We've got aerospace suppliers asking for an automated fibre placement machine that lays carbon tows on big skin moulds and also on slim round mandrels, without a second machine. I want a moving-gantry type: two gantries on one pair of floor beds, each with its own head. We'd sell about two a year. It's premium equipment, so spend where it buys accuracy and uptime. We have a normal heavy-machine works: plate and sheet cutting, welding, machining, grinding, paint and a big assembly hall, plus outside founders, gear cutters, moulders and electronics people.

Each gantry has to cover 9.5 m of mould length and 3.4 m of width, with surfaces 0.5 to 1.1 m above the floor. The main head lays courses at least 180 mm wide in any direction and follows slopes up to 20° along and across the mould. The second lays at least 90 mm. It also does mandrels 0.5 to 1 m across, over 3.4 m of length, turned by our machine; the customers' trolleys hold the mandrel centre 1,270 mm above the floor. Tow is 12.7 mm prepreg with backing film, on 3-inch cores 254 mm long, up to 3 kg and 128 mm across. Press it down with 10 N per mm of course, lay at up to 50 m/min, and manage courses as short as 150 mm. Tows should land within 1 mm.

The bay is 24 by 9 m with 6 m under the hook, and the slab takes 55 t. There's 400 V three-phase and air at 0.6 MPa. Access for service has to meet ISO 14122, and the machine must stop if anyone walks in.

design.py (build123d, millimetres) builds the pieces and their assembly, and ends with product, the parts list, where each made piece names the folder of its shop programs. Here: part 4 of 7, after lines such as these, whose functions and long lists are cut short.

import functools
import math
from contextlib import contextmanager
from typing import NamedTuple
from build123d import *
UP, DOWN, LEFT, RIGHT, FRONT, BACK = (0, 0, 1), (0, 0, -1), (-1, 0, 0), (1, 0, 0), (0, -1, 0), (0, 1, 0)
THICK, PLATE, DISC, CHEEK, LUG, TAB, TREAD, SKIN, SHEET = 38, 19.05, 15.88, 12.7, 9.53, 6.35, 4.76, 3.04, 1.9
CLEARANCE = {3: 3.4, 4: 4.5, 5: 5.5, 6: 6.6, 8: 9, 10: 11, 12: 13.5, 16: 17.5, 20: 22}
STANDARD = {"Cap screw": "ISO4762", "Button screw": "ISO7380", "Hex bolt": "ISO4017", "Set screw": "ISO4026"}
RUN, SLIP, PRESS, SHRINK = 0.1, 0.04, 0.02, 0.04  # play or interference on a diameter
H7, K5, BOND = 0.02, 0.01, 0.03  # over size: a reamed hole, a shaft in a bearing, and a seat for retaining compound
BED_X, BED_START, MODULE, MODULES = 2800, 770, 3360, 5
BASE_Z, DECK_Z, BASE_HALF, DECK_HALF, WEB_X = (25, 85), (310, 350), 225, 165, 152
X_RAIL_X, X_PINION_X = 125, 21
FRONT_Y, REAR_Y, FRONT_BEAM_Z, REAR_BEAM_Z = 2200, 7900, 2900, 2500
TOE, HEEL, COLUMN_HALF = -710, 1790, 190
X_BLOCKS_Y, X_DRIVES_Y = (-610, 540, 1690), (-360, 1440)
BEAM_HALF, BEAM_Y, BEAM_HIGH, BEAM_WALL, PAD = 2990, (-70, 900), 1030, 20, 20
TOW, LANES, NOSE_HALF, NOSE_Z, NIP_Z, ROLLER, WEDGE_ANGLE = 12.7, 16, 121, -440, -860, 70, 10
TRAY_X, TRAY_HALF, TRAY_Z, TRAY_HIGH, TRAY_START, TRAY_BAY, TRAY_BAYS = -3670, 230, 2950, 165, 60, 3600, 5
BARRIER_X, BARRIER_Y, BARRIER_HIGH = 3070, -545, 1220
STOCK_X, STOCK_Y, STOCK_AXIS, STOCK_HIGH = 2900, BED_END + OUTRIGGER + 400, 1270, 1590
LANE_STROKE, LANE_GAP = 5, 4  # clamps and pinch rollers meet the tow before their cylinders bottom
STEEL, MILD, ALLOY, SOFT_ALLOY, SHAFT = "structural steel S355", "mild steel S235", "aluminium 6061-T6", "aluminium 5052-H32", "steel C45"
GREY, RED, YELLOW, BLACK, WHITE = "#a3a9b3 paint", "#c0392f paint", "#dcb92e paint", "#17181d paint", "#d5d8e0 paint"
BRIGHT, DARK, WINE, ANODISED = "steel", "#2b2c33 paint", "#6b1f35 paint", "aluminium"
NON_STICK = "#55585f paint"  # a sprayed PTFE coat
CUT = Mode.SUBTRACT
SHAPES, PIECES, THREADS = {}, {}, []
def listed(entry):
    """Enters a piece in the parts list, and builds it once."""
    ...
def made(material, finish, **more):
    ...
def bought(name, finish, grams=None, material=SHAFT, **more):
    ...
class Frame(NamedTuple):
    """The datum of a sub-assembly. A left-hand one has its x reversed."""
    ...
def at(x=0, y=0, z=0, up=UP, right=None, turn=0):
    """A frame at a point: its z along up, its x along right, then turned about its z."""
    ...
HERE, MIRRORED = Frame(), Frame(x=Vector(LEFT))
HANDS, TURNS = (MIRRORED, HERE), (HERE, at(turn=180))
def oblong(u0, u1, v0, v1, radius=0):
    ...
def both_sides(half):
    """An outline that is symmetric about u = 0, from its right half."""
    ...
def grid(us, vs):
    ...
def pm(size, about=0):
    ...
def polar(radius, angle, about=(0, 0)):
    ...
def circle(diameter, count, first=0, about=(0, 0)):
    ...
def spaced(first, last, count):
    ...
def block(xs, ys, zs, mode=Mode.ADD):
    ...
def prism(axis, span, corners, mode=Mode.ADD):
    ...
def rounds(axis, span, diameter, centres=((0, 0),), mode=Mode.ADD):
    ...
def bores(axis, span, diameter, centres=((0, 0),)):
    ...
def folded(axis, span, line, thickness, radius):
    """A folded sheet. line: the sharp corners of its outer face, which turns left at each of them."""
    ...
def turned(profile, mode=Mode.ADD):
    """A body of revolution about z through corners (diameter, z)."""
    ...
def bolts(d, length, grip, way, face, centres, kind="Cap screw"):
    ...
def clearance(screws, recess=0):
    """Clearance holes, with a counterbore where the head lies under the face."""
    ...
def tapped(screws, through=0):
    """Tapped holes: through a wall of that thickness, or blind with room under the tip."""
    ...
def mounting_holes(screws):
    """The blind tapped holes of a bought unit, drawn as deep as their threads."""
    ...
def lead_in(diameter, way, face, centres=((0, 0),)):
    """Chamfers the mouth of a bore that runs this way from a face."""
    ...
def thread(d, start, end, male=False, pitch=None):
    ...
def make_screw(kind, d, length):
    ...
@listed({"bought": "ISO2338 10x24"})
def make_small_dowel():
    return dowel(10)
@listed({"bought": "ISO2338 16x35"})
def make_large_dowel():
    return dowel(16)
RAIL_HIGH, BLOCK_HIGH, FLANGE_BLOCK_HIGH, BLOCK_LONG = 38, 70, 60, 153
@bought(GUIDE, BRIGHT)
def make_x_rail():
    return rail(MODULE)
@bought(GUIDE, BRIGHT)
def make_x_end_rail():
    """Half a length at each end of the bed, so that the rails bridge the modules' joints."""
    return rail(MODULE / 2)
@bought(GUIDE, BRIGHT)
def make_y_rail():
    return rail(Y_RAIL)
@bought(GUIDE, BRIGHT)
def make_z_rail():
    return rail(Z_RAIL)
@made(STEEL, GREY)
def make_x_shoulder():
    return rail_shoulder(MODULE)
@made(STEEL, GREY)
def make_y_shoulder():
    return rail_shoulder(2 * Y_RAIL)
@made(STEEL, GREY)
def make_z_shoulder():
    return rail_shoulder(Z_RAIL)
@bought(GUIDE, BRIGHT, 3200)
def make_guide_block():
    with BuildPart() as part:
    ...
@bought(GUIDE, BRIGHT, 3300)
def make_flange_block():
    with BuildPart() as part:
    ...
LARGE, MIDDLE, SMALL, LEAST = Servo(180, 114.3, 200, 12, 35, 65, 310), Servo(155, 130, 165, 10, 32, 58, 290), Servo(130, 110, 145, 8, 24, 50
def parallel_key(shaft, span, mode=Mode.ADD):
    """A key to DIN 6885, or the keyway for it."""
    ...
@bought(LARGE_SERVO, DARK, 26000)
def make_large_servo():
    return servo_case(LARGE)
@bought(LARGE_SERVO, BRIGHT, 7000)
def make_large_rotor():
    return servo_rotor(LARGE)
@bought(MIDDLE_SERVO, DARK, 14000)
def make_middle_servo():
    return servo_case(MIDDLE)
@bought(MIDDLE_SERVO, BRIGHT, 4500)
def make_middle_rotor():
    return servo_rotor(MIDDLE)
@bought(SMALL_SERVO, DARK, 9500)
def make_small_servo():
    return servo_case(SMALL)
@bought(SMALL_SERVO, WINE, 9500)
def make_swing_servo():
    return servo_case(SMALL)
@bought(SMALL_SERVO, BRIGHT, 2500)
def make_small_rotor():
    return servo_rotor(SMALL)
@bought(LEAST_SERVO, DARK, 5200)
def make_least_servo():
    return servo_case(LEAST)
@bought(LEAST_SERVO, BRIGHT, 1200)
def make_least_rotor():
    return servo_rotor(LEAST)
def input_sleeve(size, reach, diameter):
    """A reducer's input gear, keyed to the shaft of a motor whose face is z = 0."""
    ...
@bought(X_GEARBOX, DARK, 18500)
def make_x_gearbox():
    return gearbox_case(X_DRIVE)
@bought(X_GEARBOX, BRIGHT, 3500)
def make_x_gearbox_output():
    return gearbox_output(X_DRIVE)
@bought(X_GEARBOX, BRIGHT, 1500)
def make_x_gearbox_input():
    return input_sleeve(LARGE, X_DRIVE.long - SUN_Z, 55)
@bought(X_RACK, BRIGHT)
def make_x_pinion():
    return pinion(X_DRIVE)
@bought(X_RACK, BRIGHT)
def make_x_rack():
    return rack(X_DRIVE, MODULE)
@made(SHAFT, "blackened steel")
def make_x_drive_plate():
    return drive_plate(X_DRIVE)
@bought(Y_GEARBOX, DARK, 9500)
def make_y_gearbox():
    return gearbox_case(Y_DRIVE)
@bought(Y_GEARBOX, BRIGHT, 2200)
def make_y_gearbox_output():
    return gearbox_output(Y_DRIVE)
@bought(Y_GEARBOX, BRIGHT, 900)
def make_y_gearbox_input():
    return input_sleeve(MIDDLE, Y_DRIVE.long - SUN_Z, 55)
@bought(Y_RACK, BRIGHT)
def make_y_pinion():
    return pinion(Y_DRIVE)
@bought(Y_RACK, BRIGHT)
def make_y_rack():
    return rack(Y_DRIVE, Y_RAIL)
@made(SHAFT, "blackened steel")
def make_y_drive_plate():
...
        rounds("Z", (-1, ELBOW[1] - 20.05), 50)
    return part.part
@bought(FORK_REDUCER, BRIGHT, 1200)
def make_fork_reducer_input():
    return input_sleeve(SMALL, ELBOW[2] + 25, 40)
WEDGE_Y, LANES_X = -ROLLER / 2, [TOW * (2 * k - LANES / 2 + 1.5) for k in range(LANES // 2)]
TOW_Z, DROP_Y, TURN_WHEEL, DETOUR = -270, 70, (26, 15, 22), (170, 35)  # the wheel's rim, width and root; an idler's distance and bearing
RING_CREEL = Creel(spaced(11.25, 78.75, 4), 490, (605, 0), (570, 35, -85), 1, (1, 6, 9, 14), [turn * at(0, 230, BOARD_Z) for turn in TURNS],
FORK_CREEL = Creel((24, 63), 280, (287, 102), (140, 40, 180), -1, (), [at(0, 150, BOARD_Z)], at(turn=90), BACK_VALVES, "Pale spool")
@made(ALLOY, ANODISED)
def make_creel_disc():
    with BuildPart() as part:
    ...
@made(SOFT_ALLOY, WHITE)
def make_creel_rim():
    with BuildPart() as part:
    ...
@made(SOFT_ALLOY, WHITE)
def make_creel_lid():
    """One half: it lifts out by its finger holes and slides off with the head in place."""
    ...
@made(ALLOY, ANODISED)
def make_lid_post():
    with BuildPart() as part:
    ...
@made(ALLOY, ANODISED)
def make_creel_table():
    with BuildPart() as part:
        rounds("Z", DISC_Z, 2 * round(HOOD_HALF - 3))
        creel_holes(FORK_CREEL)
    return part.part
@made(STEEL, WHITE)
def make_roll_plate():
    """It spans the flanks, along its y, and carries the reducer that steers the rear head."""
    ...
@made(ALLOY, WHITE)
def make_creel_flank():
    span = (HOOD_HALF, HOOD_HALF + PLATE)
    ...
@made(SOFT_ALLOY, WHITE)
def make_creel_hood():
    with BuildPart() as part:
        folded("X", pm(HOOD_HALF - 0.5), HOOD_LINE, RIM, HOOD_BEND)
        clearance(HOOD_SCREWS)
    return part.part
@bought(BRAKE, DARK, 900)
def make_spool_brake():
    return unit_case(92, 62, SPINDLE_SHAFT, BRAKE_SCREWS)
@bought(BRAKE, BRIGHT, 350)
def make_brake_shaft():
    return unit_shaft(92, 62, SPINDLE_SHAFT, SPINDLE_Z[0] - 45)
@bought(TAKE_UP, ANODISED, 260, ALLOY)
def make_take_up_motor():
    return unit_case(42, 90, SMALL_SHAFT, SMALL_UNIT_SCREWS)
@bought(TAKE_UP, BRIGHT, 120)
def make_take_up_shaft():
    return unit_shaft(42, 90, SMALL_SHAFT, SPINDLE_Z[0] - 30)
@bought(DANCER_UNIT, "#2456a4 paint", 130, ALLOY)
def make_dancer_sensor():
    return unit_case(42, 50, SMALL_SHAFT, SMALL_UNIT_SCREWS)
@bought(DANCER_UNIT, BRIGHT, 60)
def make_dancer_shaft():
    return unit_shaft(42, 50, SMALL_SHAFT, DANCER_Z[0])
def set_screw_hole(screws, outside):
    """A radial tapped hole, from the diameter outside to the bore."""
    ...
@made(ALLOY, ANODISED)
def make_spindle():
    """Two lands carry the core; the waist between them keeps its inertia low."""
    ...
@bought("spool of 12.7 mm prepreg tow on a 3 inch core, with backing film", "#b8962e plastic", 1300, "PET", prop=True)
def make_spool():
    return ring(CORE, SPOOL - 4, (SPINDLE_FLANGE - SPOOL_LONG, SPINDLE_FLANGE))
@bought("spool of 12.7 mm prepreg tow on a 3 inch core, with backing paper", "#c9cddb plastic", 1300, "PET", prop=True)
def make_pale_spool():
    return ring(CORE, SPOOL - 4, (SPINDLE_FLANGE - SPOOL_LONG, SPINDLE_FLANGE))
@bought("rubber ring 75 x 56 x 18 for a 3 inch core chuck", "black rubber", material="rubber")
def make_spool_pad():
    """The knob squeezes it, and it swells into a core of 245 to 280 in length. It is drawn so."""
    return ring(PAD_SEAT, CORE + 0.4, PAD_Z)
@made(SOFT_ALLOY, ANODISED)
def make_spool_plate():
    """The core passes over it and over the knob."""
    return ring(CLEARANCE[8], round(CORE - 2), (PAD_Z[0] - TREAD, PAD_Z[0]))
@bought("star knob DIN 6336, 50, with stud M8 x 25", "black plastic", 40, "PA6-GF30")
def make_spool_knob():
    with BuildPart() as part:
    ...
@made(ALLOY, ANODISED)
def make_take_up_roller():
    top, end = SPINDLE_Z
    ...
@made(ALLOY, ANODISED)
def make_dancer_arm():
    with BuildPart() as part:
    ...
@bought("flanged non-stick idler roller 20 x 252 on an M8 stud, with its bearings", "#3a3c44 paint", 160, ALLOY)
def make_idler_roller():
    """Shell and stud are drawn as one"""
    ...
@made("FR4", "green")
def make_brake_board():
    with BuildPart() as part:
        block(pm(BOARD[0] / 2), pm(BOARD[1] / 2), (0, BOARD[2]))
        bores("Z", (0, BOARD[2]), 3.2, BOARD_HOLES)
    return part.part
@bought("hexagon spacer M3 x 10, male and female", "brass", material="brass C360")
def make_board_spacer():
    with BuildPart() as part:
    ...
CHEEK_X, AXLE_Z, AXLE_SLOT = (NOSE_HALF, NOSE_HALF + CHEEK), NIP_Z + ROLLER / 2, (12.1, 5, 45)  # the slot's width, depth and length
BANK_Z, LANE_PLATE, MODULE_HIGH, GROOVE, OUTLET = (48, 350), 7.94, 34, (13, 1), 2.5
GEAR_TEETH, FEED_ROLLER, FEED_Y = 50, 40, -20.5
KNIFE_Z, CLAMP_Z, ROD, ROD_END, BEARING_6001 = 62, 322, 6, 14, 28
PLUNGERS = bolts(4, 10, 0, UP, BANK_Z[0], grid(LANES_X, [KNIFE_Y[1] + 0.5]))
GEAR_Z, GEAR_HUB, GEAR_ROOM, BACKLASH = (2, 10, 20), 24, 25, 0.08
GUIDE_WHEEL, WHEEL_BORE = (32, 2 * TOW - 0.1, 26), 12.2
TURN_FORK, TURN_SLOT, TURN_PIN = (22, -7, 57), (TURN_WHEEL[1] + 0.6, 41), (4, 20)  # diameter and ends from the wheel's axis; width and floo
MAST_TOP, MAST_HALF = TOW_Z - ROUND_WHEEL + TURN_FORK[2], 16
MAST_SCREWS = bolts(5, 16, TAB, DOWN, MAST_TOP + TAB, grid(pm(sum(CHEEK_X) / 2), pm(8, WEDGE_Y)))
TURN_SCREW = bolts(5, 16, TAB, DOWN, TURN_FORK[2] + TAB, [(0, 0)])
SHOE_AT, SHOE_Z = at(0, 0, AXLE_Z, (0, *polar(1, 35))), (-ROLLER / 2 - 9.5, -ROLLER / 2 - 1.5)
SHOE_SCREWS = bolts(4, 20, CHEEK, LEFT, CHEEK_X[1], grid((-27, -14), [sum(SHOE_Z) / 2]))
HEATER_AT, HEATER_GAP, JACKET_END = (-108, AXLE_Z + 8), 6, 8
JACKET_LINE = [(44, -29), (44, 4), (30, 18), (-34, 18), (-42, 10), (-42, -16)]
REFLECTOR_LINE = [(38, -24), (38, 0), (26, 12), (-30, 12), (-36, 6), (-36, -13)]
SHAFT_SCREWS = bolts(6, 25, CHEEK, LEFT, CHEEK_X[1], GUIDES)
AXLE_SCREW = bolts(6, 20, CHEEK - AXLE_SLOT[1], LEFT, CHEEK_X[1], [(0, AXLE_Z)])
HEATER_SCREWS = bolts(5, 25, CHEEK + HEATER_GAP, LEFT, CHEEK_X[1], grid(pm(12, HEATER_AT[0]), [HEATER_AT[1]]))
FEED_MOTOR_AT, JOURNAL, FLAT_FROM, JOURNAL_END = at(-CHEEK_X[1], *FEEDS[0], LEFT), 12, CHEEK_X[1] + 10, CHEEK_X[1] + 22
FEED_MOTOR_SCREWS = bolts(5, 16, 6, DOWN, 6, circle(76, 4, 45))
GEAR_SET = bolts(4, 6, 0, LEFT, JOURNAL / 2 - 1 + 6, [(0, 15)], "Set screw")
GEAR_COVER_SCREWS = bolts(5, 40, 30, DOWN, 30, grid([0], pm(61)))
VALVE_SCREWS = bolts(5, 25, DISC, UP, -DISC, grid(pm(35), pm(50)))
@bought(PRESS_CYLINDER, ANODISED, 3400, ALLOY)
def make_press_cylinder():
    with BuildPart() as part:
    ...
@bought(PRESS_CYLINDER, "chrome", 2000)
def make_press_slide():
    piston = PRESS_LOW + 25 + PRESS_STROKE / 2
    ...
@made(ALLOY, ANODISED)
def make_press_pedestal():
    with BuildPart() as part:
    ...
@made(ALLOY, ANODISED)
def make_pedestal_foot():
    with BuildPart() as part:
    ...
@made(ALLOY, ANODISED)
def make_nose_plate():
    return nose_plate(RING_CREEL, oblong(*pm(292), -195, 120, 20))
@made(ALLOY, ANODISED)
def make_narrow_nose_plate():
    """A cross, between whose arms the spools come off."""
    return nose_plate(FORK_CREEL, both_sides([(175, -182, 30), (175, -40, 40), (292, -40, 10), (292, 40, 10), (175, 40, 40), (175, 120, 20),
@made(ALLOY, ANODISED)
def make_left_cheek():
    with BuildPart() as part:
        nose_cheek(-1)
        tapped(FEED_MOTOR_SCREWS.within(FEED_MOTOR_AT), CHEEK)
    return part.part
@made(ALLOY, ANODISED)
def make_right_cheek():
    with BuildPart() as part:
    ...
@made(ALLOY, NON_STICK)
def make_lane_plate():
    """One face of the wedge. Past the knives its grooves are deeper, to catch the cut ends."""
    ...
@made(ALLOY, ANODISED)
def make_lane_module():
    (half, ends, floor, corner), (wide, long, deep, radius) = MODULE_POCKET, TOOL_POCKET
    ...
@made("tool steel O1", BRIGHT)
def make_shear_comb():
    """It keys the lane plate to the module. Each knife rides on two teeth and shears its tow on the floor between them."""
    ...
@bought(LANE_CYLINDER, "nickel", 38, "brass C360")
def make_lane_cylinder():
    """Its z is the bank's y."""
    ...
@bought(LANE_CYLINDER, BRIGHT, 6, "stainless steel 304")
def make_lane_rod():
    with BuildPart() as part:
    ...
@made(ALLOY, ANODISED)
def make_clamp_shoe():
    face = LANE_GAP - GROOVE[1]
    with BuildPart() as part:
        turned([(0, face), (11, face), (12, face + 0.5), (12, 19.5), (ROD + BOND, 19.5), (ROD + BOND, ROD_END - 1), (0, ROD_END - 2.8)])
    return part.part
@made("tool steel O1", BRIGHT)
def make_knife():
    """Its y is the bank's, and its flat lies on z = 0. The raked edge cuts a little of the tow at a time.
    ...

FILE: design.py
@bought("ball plunger M4 x 10, 6 N", "blackened steel", 1)
def make_knife_plunger():
    """Its ball is drawn pressed in by 0.4, with its crown on z = 0."""
    nose, tail = -0.4, -0.4 - PLUNGERS.length
    with BuildPart() as part:
        rounds("Z", (tail, nose), PLUNGERS.d)
        with Locations((0, 0, -1.25)):
            Sphere(1.25)
        prism("Z", (tail, tail + 2), circle(2.3, 6), CUT)
        thread(PLUNGERS.d, (0, 0, tail), (0, 0, nose), male=True)
    return part.part


PINCH, PINCH_Y = 9, LANE_GAP + FEED_Y + FEED_ROLLER / 2 + 4.5
PINCH_BORE, FORK_SLOT = 3.1, (11.2, PINCH_Y + PINCH / 2 + 0.5)


@made(ALLOY, ANODISED)
def make_pinch_fork():
    with BuildPart() as part:
        block(pm(8.5), pm(4.5), (PINCH_Y - 3.5, 19.5))
        block(pm(FORK_SLOT[0] / 2), pm(4.5), (0, FORK_SLOT[1]), CUT)
        bores("Z", (ROD_END - 2, 19.5), ROD + BOND)
        bores("X", pm(8.5), 3 + BOND, [(0, PINCH_Y)])
    return part.part


@made("acetal (POM)", "white plastic")
def make_pinch_roller():
    return ring(PINCH_BORE, PINCH, pm(5.5))


def turn_plate(creel):
    """It lies on the cheeks' masts. Each fork is aimed before its screw is tightened."""
    wheels, span = creel.turn_wheels(), (MAST_TOP, MAST_TOP + TAB)
    half, (front, back), mast = creel.lanes()[-1] + 24, pm(DROP_Y + 24, WEDGE_Y), pm(MAST_HALF, WEDGE_Y)
    with BuildPart() as part:
        prism("Z", span, both_sides([(half, front, 8), (half, mast[0], 3), (CHEEK_X[1] + 4, mast[0]), (CHEEK_X[1] + 4, mast[1]), (half, mast[1], 3), (half, back, 8)]))
        bores("Z", span, LARGE_HOLE, [(0, WEDGE_Y)])
        clearance(TURN_SCREW.within(*wheels))
        clearance(MAST_SCREWS)
    return part.part


@made(ALLOY, ANODISED)
def make_wide_turn_plate():
    return turn_plate(RING_CREEL)


@made(ALLOY, ANODISED)
def make_narrow_turn_plate():
    return turn_plate(FORK_CREEL)


@made(ALLOY, ANODISED)
def make_turn_fork():
    """Its slot is deep enough for a tow that comes down from the top of its spool."""
    with BuildPart() as part:
        rounds("Z", TURN_FORK[1:], TURN_FORK[0])
        block(pm(TURN_FORK[0]), pm(TURN_SLOT[0] / 2), (TURN_FORK[1], TURN_SLOT[1]), CUT)
        bores("Y", pm(TURN_FORK[0]), TURN_PIN[0] + BOND)
        tapped(TURN_SCREW)
    return part.part


def grooved_wheel(size, bore):
    (across_rim, wide, root), lane = size, GROOVE[0] / 2
    with BuildPart() as part:
        turned([(bore, -wide / 2), (across_rim, -wide / 2), (across_rim, -lane), (root, -lane), (root, lane), (across_rim, lane), (across_rim, wide / 2), (bore, wide / 2)])
    return part.part


@made("acetal (POM)", "white plastic")
def make_turn_wheel():
    return grooved_wheel(TURN_WHEEL, TURN_PIN[0] + 2 * RUN)


@listed({"bought": "ISO2338 4x20"})
def make_turn_pin():
    with BuildPart() as part:
        rounds("Z", (0, TURN_PIN[1]), TURN_PIN[0])
    return part.part


@made(ALLOY, NON_STICK)
def make_tow_shoe():
    """It leads a restarted tow's end round the roller, toward the nip."""
    with BuildPart() as part:
        block(pm(NOSE_HALF), (-34, 0), SHOE_Z)
        for hand in HANDS:
            tapped(SHOE_SCREWS.within(hand))
    return part.part


@bought("vortex tube cooler, 0.6 MPa, 150 W, M12 at its hot end", BRIGHT, 220, "stainless steel 304")
def make_cooler():
    """It chills the wedge from inside, so that the tows can be pushed."""
    with BuildPart() as part:
        turned([(0, -12), (12, -12), (12, 0), (18, 0), (18, 70), (32, 70), (32, 105), (16, 105), (16, 120), (0, 120)])
        thread(12, (0, 0, 0), (0, 0, -12), male=True)
    return part.part


@listed({"bought": "ISO2338 3x16"})
def make_pinch_pin():
    with BuildPart() as part:
        rounds("Z", (0, 16), 3)
    return part.part


@made(SHAFT, "chrome")
def make_feed_roller():
    half = [(JOURNAL - 1, JOURNAL_END), (JOURNAL + K5, JOURNAL_END - 0.5), (JOURNAL + K5, NOSE_HALF), (16, NOSE_HALF), (16, 105), (FEED_ROLLER, 105)]
    with BuildPart() as part:
        turned([(0, JOURNAL_END), *half, *[(d, -z) for d, z in reversed(half)], (0, -JOURNAL_END)])
        for side in pm(1):
            block((JOURNAL / 2 - 1, JOURNAL), pm(JOURNAL), (side * FLAT_FROM, side * JOURNAL_END), CUT)
    return part.part


@bought("ball bearing 6001-2RS", BRIGHT, material="bearing steel 100Cr6")
def make_bearing_outer():
    with BuildPart() as part:
        add(ring(17.2, BEARING_6001, (0, 8)))
        bores("Z", (2, 6), 24 + RUN)
    return part.part


@bought("ball bearing 6001-2RS", BRIGHT, material="bearing steel 100Cr6")
def make_bearing_inner():
    with BuildPart() as part:
        add(ring(JOURNAL, 17.1, (0, 8)))
        add(ring(JOURNAL, 24, (2.05, 5.95)))
    return part.part


@made(SHAFT, "blackened steel")
def make_feed_gear():
    """Module 1; a tooth stands on +x."""
    pitch, base = GEAR_TEETH / 2, GEAR_TEETH / 2 * math.cos(math.radians(20))
    involute = lambda r: math.sqrt((r / base) ** 2 - 1) - math.acos(base / r)
    flank = [(r, math.degrees((math.pi / 2 - BACKLASH) / 2 / pitch + involute(pitch) - involute(r))) for r in (pitch - 1.25, pitch - 0.6, pitch, pitch + 1)]
    tooth = [(r, -a) for r, a in flank] + flank[::-1]
    with BuildPart() as part:
        prism("Z", GEAR_Z[:2], [polar(r, a + k * 360 / GEAR_TEETH) for k in range(GEAR_TEETH) for r, a in tooth])
        rounds("Z", GEAR_Z[1:], GEAR_HUB)
        bores("Z", GEAR_Z[::2], JOURNAL + H7)
        set_screw_hole(GEAR_SET, GEAR_HUB)
    return part.part


@made(ALLOY, "#34509a paint")
def make_gear_cover():
    with BuildPart() as part:
        turned([(0, 30), (132, 30), (136, 28), (136, 0), (108, 0), (108, GEAR_ROOM), (0, GEAR_ROOM)])
        clearance(GEAR_COVER_SCREWS)
    return part.part


FEED_MOTOR = "servo gearmotor 48 V 400 W 5:1 with its drive, hollow output with a flat, 6 N m"


@bought(FEED_MOTOR, "#55585f paint", 2600)
def make_feed_motor():
    with BuildPart() as part:
        prism("Z", (0, 6), oblong(*pm(34), *pm(34), 4))
        rounds("Z", (6, 215), 62)
        block(pm(20), (-48, 0), (150, 205))
        bores("Z", (0, 60), 24 + RUN)
        bores("Z", (35, 55), 40 + RUN)
        clearance(FEED_MOTOR_SCREWS)
    return part.part


@bought(FEED_MOTOR, BRIGHT, 300)
def make_feed_motor_output():
    with BuildPart() as part:
        rounds("Z", (2, 59), 24)
        rounds("Z", (35.05, 54.95), 40)
        bores("Z", (2, 24), JOURNAL + SLIP)
        block((JOURNAL / 2 - 1, JOURNAL / 2 + 1), pm(4), (11, 24))
    return part.part


def cross_shaft(half, screws):
    """A fixed shaft between the cheeks, from the profile of one half, tapped at both ends."""
    with BuildPart() as part:
        turned([(0, half[0][1]), *half, *[(d, -z) for d, z in reversed(half)], (0, -half[0][1])])
        for way in (UP, DOWN):
            tapped(screws._replace(way=way, heads=[(0, 0, -way[2] * CHEEK_X[1])]))
    return part.part


@made("stainless steel 303", BRIGHT)
def make_guide_shaft():
    return cross_shaft([(JOURNAL, NOSE_HALF)], SHAFT_SCREWS)


@made("acetal (POM)", "white plastic")
def make_guide_spacer():
    return ring(WHEEL_BORE, 18, (LANES_X[-1] + TOW + 0.1, NOSE_HALF - 0.1))


@made("acetal (POM)", "white plastic")
def make_guide_wheel():
    return grooved_wheel(GUIDE_WHEEL, WHEEL_BORE)


ROLLER_HALF, CORE_TUBE = 112, (45, 22)
SLEEVE_BORE = CORE_TUBE[0] + RUN


@made(SHAFT, "blackened steel")
def make_roller_axle():
    """Its ends bear in the cheeks' slots; with two screws out, the roller slides out backward."""
    end = NOSE_HALF + AXLE_SLOT[1]
    return cross_shaft([(JOURNAL - 1, end), (JOURNAL + K5, end - 0.5), (JOURNAL + K5, ROLLER_HALF - 8), (16, ROLLER_HALF - 8)], AXLE_SCREW)


@made(ALLOY, ANODISED)
def make_roller_core():
    outside, inside = CORE_TUBE
    half = [(inside, ROLLER_HALF - 8), (BEARING_6001 - PRESS, ROLLER_HALF - 8), (BEARING_6001 - PRESS, ROLLER_HALF), (outside - 1, ROLLER_HALF), (outside, ROLLER_HALF - 0.5)]
    with BuildPart() as part:
        turned([*half, *[(d, -z) for d, z in reversed(half)]])
    return part.part


@made("silicone", "#7c2a2a rubber")
def make_roller_sleeve():
    return ring(SLEEVE_BORE, ROLLER, pm(ROLLER_HALF - 2))


HEATER = "infrared module 230 V 3000 W: lamp and reflector in an air-cooled jacket, with pyrometer and thermal cut-out"


def trough(line, half, sheet, end):
    """A sheet along x, open downward, between two end walls."""
    folded("X", pm(half - end), line, sheet, 1)
    for side in pm(1):
        prism("X", (side * (half - end), side * half), line)


@bought(HEATER, "chrome", 350, "stainless steel 304")
def make_heater():
    """It shines down on the laid ply ahead of the nip, and touches its jacket only by the lamp's ceramic caps."""
    half = NOSE_HALF - HEATER_GAP - JACKET_END
    with BuildPart() as part:
        trough(REFLECTOR_LINE, half - 3, 1, 2)
        rounds("X", pm(half), 10, [(-4, -6)])
    return part.part


@bought(HEATER, "#8d9098 paint", 350, ALLOY)
def make_heater_jacket():
    """Its long side shades the tows, their shoe and the roller. Air comes in at its short side and leaves downward, round the reflector."""
    with BuildPart() as part:
        trough(JACKET_LINE, NOSE_HALF - HEATER_GAP, 2, JACKET_END)
        for hand in HANDS:
            tapped(HEATER_SCREWS.within(hand * at(0, -HEATER_AT[0], -HEATER_AT[1])), JACKET_END)
    return part.part


@bought("steatite spacer 12 x 5.5 x 6", "white plastic", 2, "ceramic")
def make_heater_spacer():
    return ring(CLEARANCE[5], 12, (CHEEK, CHEEK + HEATER_GAP))


@bought("valve terminal, 24 V, fieldbus, with 26 valves and a pressure regulator", "#55585f paint", 1500, ALLOY)
def make_valve_terminal():
    with BuildPart() as part:
        block(pm(52), pm(70), (0, 25))
        for x, y in grid(pm(25), spaced(-60.5, 60.5, 12)):
            block(pm(22, x), pm(5, y), (25, 55))
        mounting_holes(VALVE_SCREWS)
    return part.part


# ---------------------------------------------------------------- cable tray, light barriers and mandrel stocks

POST_HALF, POST_WALL, SLAT, TRAY_ANGLE = 75, 8, 6, (90, 5)
POST_TOP = TRAY_Z - SLAT - PLATE
POST_ANCHORS = grid(pm(150), pm(150))
HEAD_HALF, TRAY_SCREW_X, GLIDE = TRAY_HALF + 45, TRAY_HALF + 25, (30, 10)
TRAY_SCREWS = bolts(10, 25, SLAT, DOWN, TRAY_Z, grid([-TRAY_SCREW_X], (45, TRAY_BAY - 45)))
SLATS_Y = spaced(45, TRAY_BAY - 45, 5)
X_LINK, X_CHAIN_START = (442, 72), 50  # the tray's sides guide the chain, with 4 of play at each
X_CHAIN_SCREWS = bolts(8, 20, 6, DOWN, CHAIN_ARM_TOP + 6, grid(pm(125, TRAY_X), [CHAIN_ARM_Y]))
X_BEND, FRONT_LOOP, REAR_LOOP, ANCHOR_BAYS = 265, -1420, -5510, (2, 3)  # the loops lie so far from each gantry's datum
ANCHOR_SLATS = dict(zip(ANCHOR_BAYS, (SLATS_Y[-2], SLATS_Y[1])))  # the anchors take these slats' places, on both sides of the supply post
ANCHORS_Y = [TRAY_START + bay * TRAY_BAY + y for bay, y in ANCHOR_SLATS.items()]

X_FIXED = (ANCHORS_Y[0] - FRONT_Y - X_CHAIN_START, REAR_Y - ANCHORS_Y[1] - X_CHAIN_START)
X_ANCHOR_SCREWS = bolts(6, 12, 6, DOWN, TRAY_Z + 11, grid(pm(125), [0]), "Button screw")
SUPPLY_AT, SUPPLY_BOX = at(0, -POST_HALF, 1100, FRONT, UP), (200, 140, 180)
POST_EARTH = at(0, -POST_HALF, 750, FRONT)
BARRIER_HALF, BARRIER_WALL, BARRIER_CORNER = 38, 6.5, 10
BARRIER_ANCHORS = grid([0], pm(80))
LIGHT_CURTAIN_SCREWS = bolts(5, 10, 4, RIGHT, -BARRIER_HALF - 4, grid([0], (130, BARRIER_HIGH - 30)))
POST_STOP_AT = at(0, -BARRIER_HALF, BARRIER_HIGH - 120, FRONT)
STOCK_HALF, PLINTH_HALF, STOCK_DEEP, PLINTH_Z = 280, 330, 330, 860
STOCK_AT = at(-STOCK_HALF, 0, STOCK_AXIS, RIGHT)
STOCK_ANCHORS = grid(pm(390), pm(300))
STOCK_STOP_AT = at(PLINTH_HALF, -200, PLINTH_Z - 120, RIGHT)
CHUCK = (600, 170)
ANGLE_GEARBOX, ANGLE_PILOT, ANGLE_NECK, ANGLE_OUT = "bevel gearbox 1:1 with motor flange and long output shaft", 120, 240, 110
ANGLE_AT, ANGLE_MOTOR_AT = at(z=2 * STOCK_HALF), at(0, ANGLE_NECK, ANGLE_OUT, BACK, LEFT)
ANGLE_SCREWS = bolts(12, 40, 25, DOWN, 25, circle(330, 4, 45))
STOCK_HATCH = at(z=STOCK_HIGH)
CHUCK_SCREWS = bolts(16, 70, THICK + TRUNNION[2], UP, A_FACE - THICK - TRUNNION[2], circle(180, 8, 22.5))


@made(STEEL, GREY)
def make_post_foot():
    with BuildPart() as part:
        prism("Z", (0, PLATE), oblong(*pm(190), *pm(190), 10))
        bores("Z", (0, PLATE), CLEARANCE[20], POST_ANCHORS)
    return part.part


@made(STEEL, GREY)
def make_tray_post():
    with BuildPart() as part:
        box_tube("Z", (PLATE, POST_TOP), pm(POST_HALF), pm(POST_HALF), POST_WALL, 2 * POST_WALL)
        for turn in TURNS:
            tapped(box_screws(SUPPLY_BOX).within(turn * SUPPLY_AT), POST_WALL)
    return part.part


@bought("connection box 400 x 280 x 180, IP65, with keyed power, data and air sockets", GREY, 11000, MILD)
def make_supply_box():
    return terminal_box(SUPPLY_BOX)


@made(STEEL, GREY)
def make_post_gusset():
    with BuildPart() as part:
        prism("Y", pm(LUG / 2), [(POST_HALF, 0), (POST_HALF + 100, 0), (POST_HALF + 100, 15), (POST_HALF + 15, 140), (POST_HALF, 140)])
    return part.part


@made(STEEL, GREY)
def make_post_head():
    with BuildPart() as part:
        prism("Z", (POST_TOP, POST_TOP + PLATE), oblong(*pm(HEAD_HALF), *pm(100), 10))
        bores("Z", (POST_TOP, POST_TOP + PLATE), 100)
        tapped(TRAY_SCREWS._replace(heads=[(x, y, TRAY_Z) for x, y in grid(pm(TRAY_SCREW_X), pm(45))]), PLATE)
    return part.part


@made(MILD, GREY)
def make_tray_side():
    leg, wall = TRAY_ANGLE
    with BuildPart() as part:
        prism("Y", (0, TRAY_BAY), [(x - TRAY_HALF, TRAY_Z + z) for x, z in [(0, 0), (leg, 0), (leg, wall), (wall, wall), (wall, TRAY_HIGH), (0, TRAY_HIGH)]])
    return part.part


def slat(half):
    block(pm(half), pm(30), (TRAY_Z - SLAT, TRAY_Z))


@made(MILD, GREY)
def make_tray_slat():
    with BuildPart() as part:
        slat(TRAY_HALF)
    return part.part


@made(MILD, GREY)
def make_tray_end_slat():
    with BuildPart() as part:
        slat(HEAD_HALF)
        bores("Z", (TRAY_Z - SLAT, TRAY_Z), CLEARANCE[10], grid(pm(TRAY_SCREW_X), [0]))
    return part.part


@made("stainless steel 304", BRIGHT)
def make_glide_bar():
    """Between the chains' fixed ends it carries their upper runs, level with the lower ones and clear of the cables."""
    wall, top = TRAY_HALF - TRAY_ANGLE[1], TRAY_Z + TRAY_ANGLE[1] + X_LINK[1]
    with BuildPart() as part:
        block((wall - GLIDE[0], wall), (0, SLATS_Y[1] - X_CHAIN_START - 2), (top - GLIDE[1], top))
    return part.part


@made(MILD, GREY)
def make_chain_anchor():
    with BuildPart() as part:
        block(pm(TRAY_HALF - TRAY_ANGLE[0]), pm(20), (TRAY_Z - 3, TRAY_Z + 5))
        tapped(X_ANCHOR_SCREWS, 8)
    return part.part


@made(STEEL, GREY)
def make_chain_arm():
    with BuildPart() as part:
        box_tube("X", (TRAY_X - X_LINK[0] / 2, -BEAM_HALF - PLATE), pm(50, CHAIN_ARM_Y), (-100, 0), POST_WALL, 2 * POST_WALL)
        tapped(X_CHAIN_SCREWS.within(at(z=-CHAIN_ARM_TOP)), POST_WALL)
    return part.part


@made(STEEL, GREY)
def make_chain_arm_foot():
    with BuildPart() as part:
        prism("X", (-BEAM_HALF - PLATE, -BEAM_HALF), oblong(*pm(102, CHAIN_ARM_Y), *pm(97, -50), 8))
        clearance(CHAIN_ARM_SCREWS)
    return part.part


def x_chain(loop, fixed):
    with BuildPart() as part:
        energy_chain("X", pm(X_LINK[0] / 2, TRAY_X), (CHAIN_ARM_Y - X_CHAIN_START, CHAIN_ARM_TOP), (loop, X_BEND), TRAY_Z + 5, fixed, X_LINK[1], 130)
        clearance(X_CHAIN_SCREWS)
        clearance(X_ANCHOR_SCREWS.within(at(TRAY_X, fixed + X_CHAIN_START)))
    return part.part


@bought("gliding energy chain 442 x 72, R265, front", CHAIN, material="PA6-GF30")
def make_front_x_chain():
    return x_chain(FRONT_LOOP, X_FIXED[0])


@bought("gliding energy chain 442 x 72, R265, rear", CHAIN, material="PA6-GF30")
def make_rear_x_chain():
    return x_chain(REAR_LOOP, X_FIXED[1])


@made(STEEL, GREY)
def make_barrier_foot():
    with BuildPart() as part:
        prism("Z", (0, PLATE), oblong(*pm(75), *pm(110), 8))
        bores("Z", (0, PLATE), CLEARANCE[20], BARRIER_ANCHORS)
    return part.part


@made(STEEL, GREY)
def make_barrier_post():
    with BuildPart() as part:
        box_tube("Z", (PLATE, BARRIER_HIGH), pm(BARRIER_HALF), pm(BARRIER_HALF), BARRIER_WALL, BARRIER_CORNER)
        tapped(LIGHT_CURTAIN_SCREWS, BARRIER_WALL)
        for turn in TURNS:
            tapped(STOP_BOX_SCREWS.within(turn * POST_STOP_AT), BARRIER_WALL)
    return part.part


@made(STEEL, GREY)
def make_barrier_cap():
    with BuildPart() as part:
        prism("Z", (BARRIER_HIGH, BARRIER_HIGH + SKIN), oblong(*pm(BARRIER_HALF), *pm(BARRIER_HALF), BARRIER_CORNER))
    return part.part


@bought("safety light curtain, 1000 high, 24 V", "#b89a22 paint", 1600, ALLOY)
def make_light_curtain():
    with BuildPart() as part:
        block((-BARRIER_HALF - 22, -BARRIER_HALF), pm(17), (150, BARRIER_HIGH - 50))
        block((-BARRIER_HALF - 4, -BARRIER_HALF), pm(12), (118, BARRIER_HIGH - 18))
        clearance(LIGHT_CURTAIN_SCREWS)
    return part.part


@made(STEEL, GREY)
def make_stock_foot():
    with BuildPart() as part:
        prism("Z", (0, PLATE), oblong(*pm(440), *pm(STOCK_DEEP + 50), 10))
        bores("Z", (0, PLATE), CLEARANCE[20], STOCK_ANCHORS)
    return part.part


@made(STEEL, GREY)
def make_stock_end():
    with BuildPart() as part:
        prism("Y", (STOCK_DEEP, STOCK_DEEP + PLATE), both_sides([(PLINTH_HALF + 25, PLATE), (PLINTH_HALF, PLINTH_Z), (STOCK_HALF, PLINTH_Z), (STOCK_HALF, STOCK_HIGH)]))
    return part.part


@made(STEEL, GREY)
def make_plinth_side():
    with BuildPart() as part:
        block((PLINTH_HALF - PLATE, PLINTH_HALF), pm(STOCK_DEEP), (PLATE, PLINTH_Z - PLATE))
        tapped(STOP_BOX_SCREWS.within(STOCK_STOP_AT), PLATE)
    return part.part


@made(STEEL, GREY)
def make_plinth_top():
    with BuildPart() as part:
        block(pm(PLINTH_HALF), pm(STOCK_DEEP), (PLINTH_Z - PLATE, PLINTH_Z))
    return part.part


@made(STEEL, GREY)
def make_stock_wall():
    span = (-STOCK_HALF, THICK - STOCK_HALF)
    with BuildPart() as part:
        block(span, pm(STOCK_DEEP), (PLINTH_Z, STOCK_HIGH - PLATE))
        bores("X", span, A_PILOT, [(0, STOCK_AXIS)])
        lead_in(A_PILOT, RIGHT, span[0], [(0, STOCK_AXIS)])
        tapped(A_CASE_SCREWS.within(STOCK_AT), THICK)
    return part.part


@made(STEEL, GREY)
def make_stock_back():
    with BuildPart() as part:
        block((STOCK_HALF - PLATE, STOCK_HALF), pm(STOCK_DEEP), (PLINTH_Z, STOCK_HIGH - PLATE))
        bores("X", (0, STOCK_HALF), ANGLE_PILOT, [(0, STOCK_AXIS)])
        lead_in(ANGLE_PILOT, LEFT, STOCK_HALF, [(0, STOCK_AXIS)])
        tapped(ANGLE_SCREWS.within(STOCK_AT * ANGLE_AT), PLATE)
    return part.part


@made(STEEL, GREY)
def make_stock_roof():
    with BuildPart() as part:
        block(pm(STOCK_HALF), pm(STOCK_DEEP), (STOCK_HIGH - PLATE, STOCK_HIGH))
        prism("Z", (STOCK_HIGH - PLATE, STOCK_HIGH), oblong(*pm(HATCH[0]), *pm(HATCH[1]), 40), CUT)
        tapped(HATCH_SCREWS.within(STOCK_HATCH), PLATE)
    return part.part


@made(STEEL, GREY)
def make_plinth_band():
    with BuildPart() as part:
        block(pm(PLINTH_HALF + 20), (STOCK_DEEP + PLATE, STOCK_DEEP + PLATE + 25), (PLINTH_Z - 50, PLINTH_Z))
    return part.part


@bought(ANGLE_GEARBOX, WINE, 32000, "ductile iron")
def make_angle_gearbox():
    with BuildPart() as part:
        turned([(0, -10), (ANGLE_PILOT - SLIP, -10), (ANGLE_PILOT - SLIP, 0), (380, 0), (380, 25), (280, 25), (220, ANGLE_OUT + 100), (0, ANGLE_OUT + 100)])
        block(pm(95), (0, ANGLE_NECK), pm(95, ANGLE_OUT))
        bores("Z", (-10, ANGLE_OUT), LARGE.shaft + RUN)
        bores("Z", (30, 60), 80 + RUN)
        bores("Y", (-25, ANGLE_NECK), 55 + RUN, [(0, ANGLE_OUT)])
        bores("Y", (ANGLE_NECK - 4, ANGLE_NECK), LARGE.pilot, [(0, ANGLE_OUT)])
        mounting_holes(LARGE.screws().within(ANGLE_MOTOR_AT))
        clearance(ANGLE_SCREWS)
    return part.part


@bought(ANGLE_GEARBOX, BRIGHT, 5300)
def make_angle_gearbox_output():
    """It reaches through the stock and is keyed into the reducer's input."""
    seat = A_BACK - 2 * STOCK_HALF
    with BuildPart() as part:
        rounds("Z", (seat - LARGE.reach, ANGLE_OUT - (55 + RUN) / 2), LARGE.shaft)
        parallel_key(LARGE.shaft, (seat + 4 - LARGE.reach, seat - 10))
        rounds("Z", (30.05, 59.95), 80)
    return part.part


@bought(ANGLE_GEARBOX, BRIGHT, 2500)
def make_angle_gearbox_input():
    return input_sleeve(LARGE, ANGLE_NECK + 25, 55)


@bought("four-jaw chuck 600, front mounting", BRIGHT, 240000, "cast iron")
def make_chuck():
    face = A_FACE - CHUCK[1]
    with BuildPart() as part:
        turned([(0, A_FACE + 20), (TRUNNION[0], A_FACE + 20), (TRUNNION[0], A_FACE), (260, A_FACE), (260, A_FACE - 45), (CHUCK[0], A_FACE - 45), (CHUCK[0], face), (110, face), (110, A_FACE - 45), (0, A_FACE - 45)])
        for axis, side in grid("XY", pm(1)):
            prism(axis, pm(25), [(side * r, face - z) for r, z in [(110, 0), (270, 0), (270, 30), (210, 30), (210, 55), (160, 55), (160, 80), (110, 80)]])
        clearance(CHUCK_SCREWS, CHUCK[1] - CHUCK_SCREWS.grip)
    return part.part

# ---------------------------------------------------------------- the fitter's bench


def shape_of(name):
    kind, _, size = name.rpartition(" M")
    if kind in STANDARD:
        return make_screw(kind, *map(int, size.split("x")))
    return SHAPES[folder_of(name)]()


def folder_of(name):
    return name.lower().replace(" ", "_")


@functools.cache
def turned_over(name):
    """The reflection in a piece's own plane of symmetry: with it, one piece serves on either hand."""
    shape = shape_of(name)
    centre, spots = shape.center(CenterOf.MASS), [f.center(CenterOf.MASS) for f in shape.faces()]
    for normal in (Vector(RIGHT), Vector(BACK), Vector(UP), max(shape.faces(), key=lambda f: f.area).normal_at()):
        flip = lambda v: v - normal * (2 * v.dot(normal))
        frame = Frame(centre - flip(centre), flip(Vector(RIGHT)), flip(Vector(BACK)), flip(Vector(UP)))
        places = [tuple(s) for s in spots]
        if all(min(math.dist(image, p) for p in places) < 0.01 for image in (tuple(frame.point(s)) for s in spots)):
            return frame
    raise ValueError(f"{name} needs a left-hand piece of its own")


class Bench:
    """Keeps each copy's place, body and joins, in the order in which the machine goes together."""

    def __init__(self):
        self.frame, self.body = HERE, "beds"
        self.places, self.bodies, self.plugs, self.steps, self.groups = {}, {"beds": []}, {}, [], 0
        self.lists = {key: [] for key in ("joins", "joints", "stops", "loops", "couples", "drives", "slings", "cables", "tools", "mounted")}

    @contextmanager
    def on(self, frame=HERE, body=None):
        before = self.frame, self.body
        self.frame, self.body = self.frame * frame, body or self.body
        yield
        self.frame, self.body = before

    @contextmanager
    def aside(self, name, way=UP, travel=None, path=None):
        """What is put within is built aside first, and then comes in as one."""
        outer, self.steps = self.steps, []
        self.groups += 1
        name = f"{name} {self.groups}"
        yield
        self.steps = [*outer, {"group": name, "steps": self.steps}]
        self.step(["@" + name], way, travel, path)

    def step(self, names, way=UP, travel=None, path=None):
        move = {"path": [self.way(leg) for leg in path]} if path else {"from": self.way(way), "travel": travel or 300}
        self.steps.append({"put": names, **(move if self.steps else {})})

    def right_handed(self):
        return self.frame.x.cross(self.frame.y).dot(self.frame.z) > 0

    def way(self, v):
        return [round(c, 5) for c in self.frame.way(v)]

    def point(self, p):
        return [round(c, 3) for c in self.frame.point(p)]

    def place(self, name, frame=HERE, body=None, **joins):
        frame = self.frame * frame
        if frame.x.cross(frame.y).dot(frame.z) < 0:
            frame = frame * turned_over(name)
        self.places.setdefault(name, []).append(Plane(frame.origin, frame.x, frame.z).location)
        copy = f"{name}-{len(self.places[name])}"
        self.bodies.setdefault(body or self.body, []).append(copy)
        for how, others in joins.items():
            self.lists["joins"] += [[copy, other, how] for other in ([others] if isinstance(others, str) else others)]
        return copy

    def put(self, name, frame=HERE, way=UP, travel=None, path=None, body=None, **joins):
        copy = self.place(name, frame, body, **joins)
        self.step([copy], way, travel, path)
        return copy

    def put_all(self, name, frames, way=UP, travel=None, **joins):
        copies = [self.place(name, frame, **joins) for frame in frames]
        self.step(copies, way, travel)
        return copies

    def screw(self, screws, frames=(HERE,), body=None, travel=None, then=()):
        """then: further moves, where the way straight back doesn't lead into the open."""
        name = f"{screws.kind} M{screws.d}x{screws.length}"
        copies = [self.place(name, frame * Frame(s.origin, s.x_dir, s.y_dir, s.z_dir), body) for frame in frames for s in screws.seats()]
        way, travel = frames[0].way(-Vector(screws.way)), travel or screws.length + 5
        self.step(copies, way, travel, then and [way * travel, *map(frames[0].way, then)])
        return copies

    def pin(self, pins, piece, frames=(HERE,)):
        """Dowels, pressed into a piece before its mate comes."""
        self.put_all(pins.kind, [frame * at(*head, pins.way) for frame in frames for head in pins.heads], frames[0].way(-Vector(pins.way)), pins.length, press=piece)

    def joint(self, name, kind, on, point, axis, **more):
        """A joint that moves the body of the same name."""
        self.add("joints", {"name": name, "type": kind, "on": on, "moves": name, "at": self.point(point), "axis": self.way(axis), **more})

    def add(self, key, entry):
        self.lists[key].append(entry)

    def lay(self, *points, frame=HERE, body=None, bend=None):
        """Corners of a cable's way, on one body."""
        return [(body or self.body, self.frame.point(frame.point(p)), bend) for p in points]

    def cable(self, d, finish, corners):
        """Straight runs between the corners, each rounded."""
        legs = [b[1] - a[1] for a, b in zip(corners, corners[1:])]
        through = [(*corners[0][:2], legs[0])]
        for (body, corner, bend), before, after in zip(corners[1:], legs, legs[1:]):
            a, b, turn = before.normalized(), after.normalized(), math.radians(before.get_angle(after))
            back = bend - 3 if bend else min(max(3.5 * d * math.tan(turn / 2), 4), 0.49 * before.length, 0.49 * after.length)
            crown = [(body, corner + (b - a) * back / (2 + 2 * math.cos(turn / 2)), a + b)] if bend else []
            through += [(body, corner - a * back, a), *crown, (body, corner + b * back, b)] if turn > 0.005 else [(body, corner, a)]
        through.append((*corners[-1][:2], legs[-1]))
        self.add("cables", {"d": d, "finish": finish, "through": [[body, [round(c, 1) for c in p], [round(c, 3) for c in way.normalized()]] for body, p, way in through]})

    def copies(self, name):
        return [place * shape_of(name) for place in self.places[name]]


# ---------------------------------------------------------------- cables, hoses and tows

ORANGE, GREEN, VIOLET, BLUE, JET, SLATE = "#d8661c rubber", "#2f8a4c rubber", "#8a2f5c rubber", "#3a68c8 plastic", "black rubber", "#6b6e76 rubber"
EARTH, OIL = "#a8b820 rubber", "#d9d4b8 plastic"
MOTOR_CABLE, SENSOR_CABLE, EARTH_CABLE, OIL_LINE = 16, 7, 7, 6
# Each servo has a screened hybrid cable of its own from its drive: 16 across for 7 kW, 14 for 4 kW, 12 for 2.5 kW, 10 for 1.5 kW
X_CABLES, Y_CABLES = 4 * [(MOTOR_CABLE, ORANGE)], 2 * [(14, JET)]
WRIST_CABLES = [(MOTOR_CABLE, 12, 12, 10), (12, 12, 10, 10)]  # front and rear
BORE_PLACES = circle(44, 6, -60)  # in a hollow reducer
BUNDLE = [*circle(22, 6), (0, 0)]  # in a hub's duct


def ram_power(low):
    """Z motors, wrist motors, heater and 48 V."""
    return [*[(d, ORANGE) for d in (MOTOR_CABLE, MOTOR_CABLE, *WRIST_CABLES[low])], (8, JET), (12, SLATE)]


def abreast(lines, gap):
    """Where each of these lines lies in a row of them, from its middle."""
    widths = [line[0] + gap for line in lines]
    return [sum(widths[:k]) + (wide - sum(widths)) / 2 for k, wide in enumerate(widths)]


def chain_way(start, loop, floor, high, shelf=0):
    """A line in an energy chain, so far outside its middle: the corners (u, z) of its loop, and the ends of its upper run."""
    u, radius, way, middle = loop[0], loop[1] + shelf, math.copysign(1, loop[0] - start[0]), start[1] + high / 2 + shelf
    low = floor + high / 2 - shelf
    top = low + 2 * radius
    return [(u + way * radius, low), (u + way * radius, top)], [(u - way * 15, top), (start[0], middle)]


def wire_supply(b, low):
    """From the connection box on the tray's post, through the X chain, into the junction cabinet."""
    post = (TRAY_START + ANCHOR_BAYS[1] * TRAY_BAY - (REAR_Y if low else FRONT_Y)) * (-1 if low else 1) - POST_HALF - SUPPLY_BOX[2] / 2
    loop, end = chain_way((CHAIN_ARM_Y - X_CHAIN_START, CHAIN_ARM_TOP), (REAR_LOOP if low else FRONT_LOOP, X_BEND), TRAY_Z + 5, X_LINK[1])
    lines = [*X_CABLES, *Y_CABLES, *ram_power(low), (EARTH_CABLE, EARTH), (12, SLATE), (14, VIOLET), (18, GREEN), (18, BLUE)]
    for (d, finish), tight, spread in zip(lines, abreast(lines, 0.2), abreast(lines, 7)):
        x, y, z, riser = TRAY_X - spread, CABINET_AT.origin.Y + spread, loop[0][1], TRAY_X - tight
        fixed = b.lay((riser, post, SUPPLY_AT.origin.Z + SUPPLY_BOX[0]), (riser, post, z), (x, X_FIXED[low] + 300, z), (x, X_FIXED[low], z), body="beds")
        down = [(x, y, end[-1][1]), (-BED_X - 380, y, end[-1][1]), (-BED_X - 380, y, CABINET_AT.origin.Z + CABINET[1])]
        b.cable(d, finish, fixed + b.lay(*[(x, *c) for c in loop], bend=X_BEND) + b.lay(*[(x, *c) for c in end], *down))
    stud, side = COLUMN_EARTH.point((0, 0, STUD_HIGH)), CABINET_AT.origin.Y - CABINET[0]
    b.cable(EARTH_CABLE, EARTH, b.lay((stud.X + 70, side, stud.Z), stud + Vector(70, 0, 0), stud, frame=MIRRORED * at(BED_X)))


def into_beam(b, beam, y, z):
    """From the junction cabinet's top, through the window in the beam's end."""
    x = -BED_X - 230 - z / 6
    return b.lay((x, y, CABINET_AT.origin.Z + CABINET[1]), (x, y, beam + z))


def wire_columns(b, name, beam):
    duct_x, level = BED_X + COLUMN_DUCT[0], WALL_DUCT[1]
    for side, hand in zip(("left", "right"), HANDS):
        lay = functools.partial(b.lay, frame=hand * at(BED_X))
        motors, read_head = [b.plugs[f"{name} {side} {k} motor"] for k in (1, 2)], X_READ_HEAD.origin
        ends = [
            (MOTOR_CABLE, ORANGE, lay((X_PINION_X, X_DRIVES_Y[0] + 186, level)) + motors[0]),
            (SENSOR_CABLE, JET, lay((-130, 200, TOE_DUCT_Z), (-130, TOE + 90, TOE_DUCT_Z), (0, TOE + 90, TOE_DUCT_Z), (0, TOE - 30, TOE_DUCT_Z), (0, TOE - 30, STOP_BOX_AT.origin.Z - 44))),
            (MOTOR_CABLE, ORANGE, lay((X_PINION_X, X_DRIVES_Y[1] + 186, level)) + motors[1]),
            (SENSOR_CABLE, GREEN, lay((*SOLE_DUCTS[0], 700), (*SOLE_DUCTS[0], read_head.Z - 30), (X_SCALE_X, read_head.Y + 22, read_head.Z - 30))),
        ]
        for (d, finish, end), near, far in zip(ends, (-22, -6, 12, 28), (-50, -28, 30, 52)):
            if hand is MIRRORED:
                y = WALL_DUCT[0] + near
                start = lay((330, y, CABINET_AT.origin.Z - CABINET[1]), (330, y, level), (90, y, level))
            else:
                y = COLUMN_DUCT[1] + far
                start = into_beam(b, beam, y, 260) + b.lay((duct_x, y, beam + 260), (duct_x, y, level + 120))
            b.cable(d, finish, start + end)
    y = COLUMN_DUCT[1] + 90
    b.cable(SENSOR_CABLE, SLATE, into_beam(b, beam, y, 260) + b.lay((duct_x - 120, y, beam + 260), (duct_x + 12, y - 50, beam + 120), (duct_x + 12, y - 50, level), (BED_X + 100, WALL_DUCT[0], level), (BED_X + COLUMN_HALF + PAD, WALL_DUCT[0], level)))


def from_oiler(b, beam, k):
    """From the lubrication unit's back, up the right column and into the beam."""
    x, y, z = BED_X + COLUMN_DUCT[0] - 16, COLUMN_DUCT[1] - 46 + 12 * k, WALL_DUCT[1] + 20
    duct = WALL_DUCT[0] - 6 + 12 * k
    return b.lay((BED_X + COLUMN_HALF + PAD, duct, z), (x, duct, z), (x, y, z + 200), (x, y, beam + 290))


def pipe_oil(b, beam):
    """A main to each carriage's middle block. The branches to the other blocks and the pinions aren't drawn"""
    (x, y), z, level = SOLE_DUCTS[1], DECK_Z[1] + 50, WALL_DUCT[1] - 20
    to_block = lambda hand: b.lay((x, y, level), (x, y, z), (x, X_BLOCKS_Y[1] - BLOCK_LONG / 2, z), frame=hand * at(BED_X))
    b.cable(OIL_LINE, OIL, b.lay((BED_X + COLUMN_HALF + PAD, WALL_DUCT[0], level), (BED_X + x, WALL_DUCT[0], level)) + to_block(HERE))
    duct = (-BED_X - COLUMN_DUCT[0], COLUMN_DUCT[1] - 40)
    b.cable(OIL_LINE, OIL, from_oiler(b, beam, 0) + b.lay((*duct, beam + 290), (*duct, level + 200)) + to_block(MIRRORED))


def wire_lamps(b, beam):
    lay, (x, y), lamp_y = functools.partial(b.lay, frame=at(z=beam)), LAMP_DUCT, LAMPS[0].origin.Y
    b.cable(SENSOR_CABLE, SLATE, into_beam(b, beam, 330, 320) + lay((x, 330, 320), (x, y, 120), (x, y, -22), (-LAMP / 2 - 60, lamp_y, -22), (-LAMP / 2, lamp_y, -22)))
    for left, right in zip(LAMPS, LAMPS[1:]):
        b.cable(SENSOR_CABLE, SLATE, lay((left.origin.X + LAMP / 2, lamp_y - 10, -20), (right.origin.X - LAMP / 2, lamp_y - 10, -20)))
    b.cable(SENSOR_CABLE, SLATE, into_beam(b, beam, 350, 320) + lay((TOWER_LAMP_AT[0], 350, 320), (*TOWER_LAMP_AT, 800), (*TOWER_LAMP_AT, BOX_Z[1])))


def wire_gate(b, beam):
    (x, y), z = GATE_DUCT, BEAM_HIGH + 28
    b.cable(SENSOR_CABLE, JET, into_beam(b, beam, y, 320) + b.lay((x, y, 320), (x, y, z), (GATE_SWITCH_AT.origin.X - 20, y, z), frame=at(z=beam)))
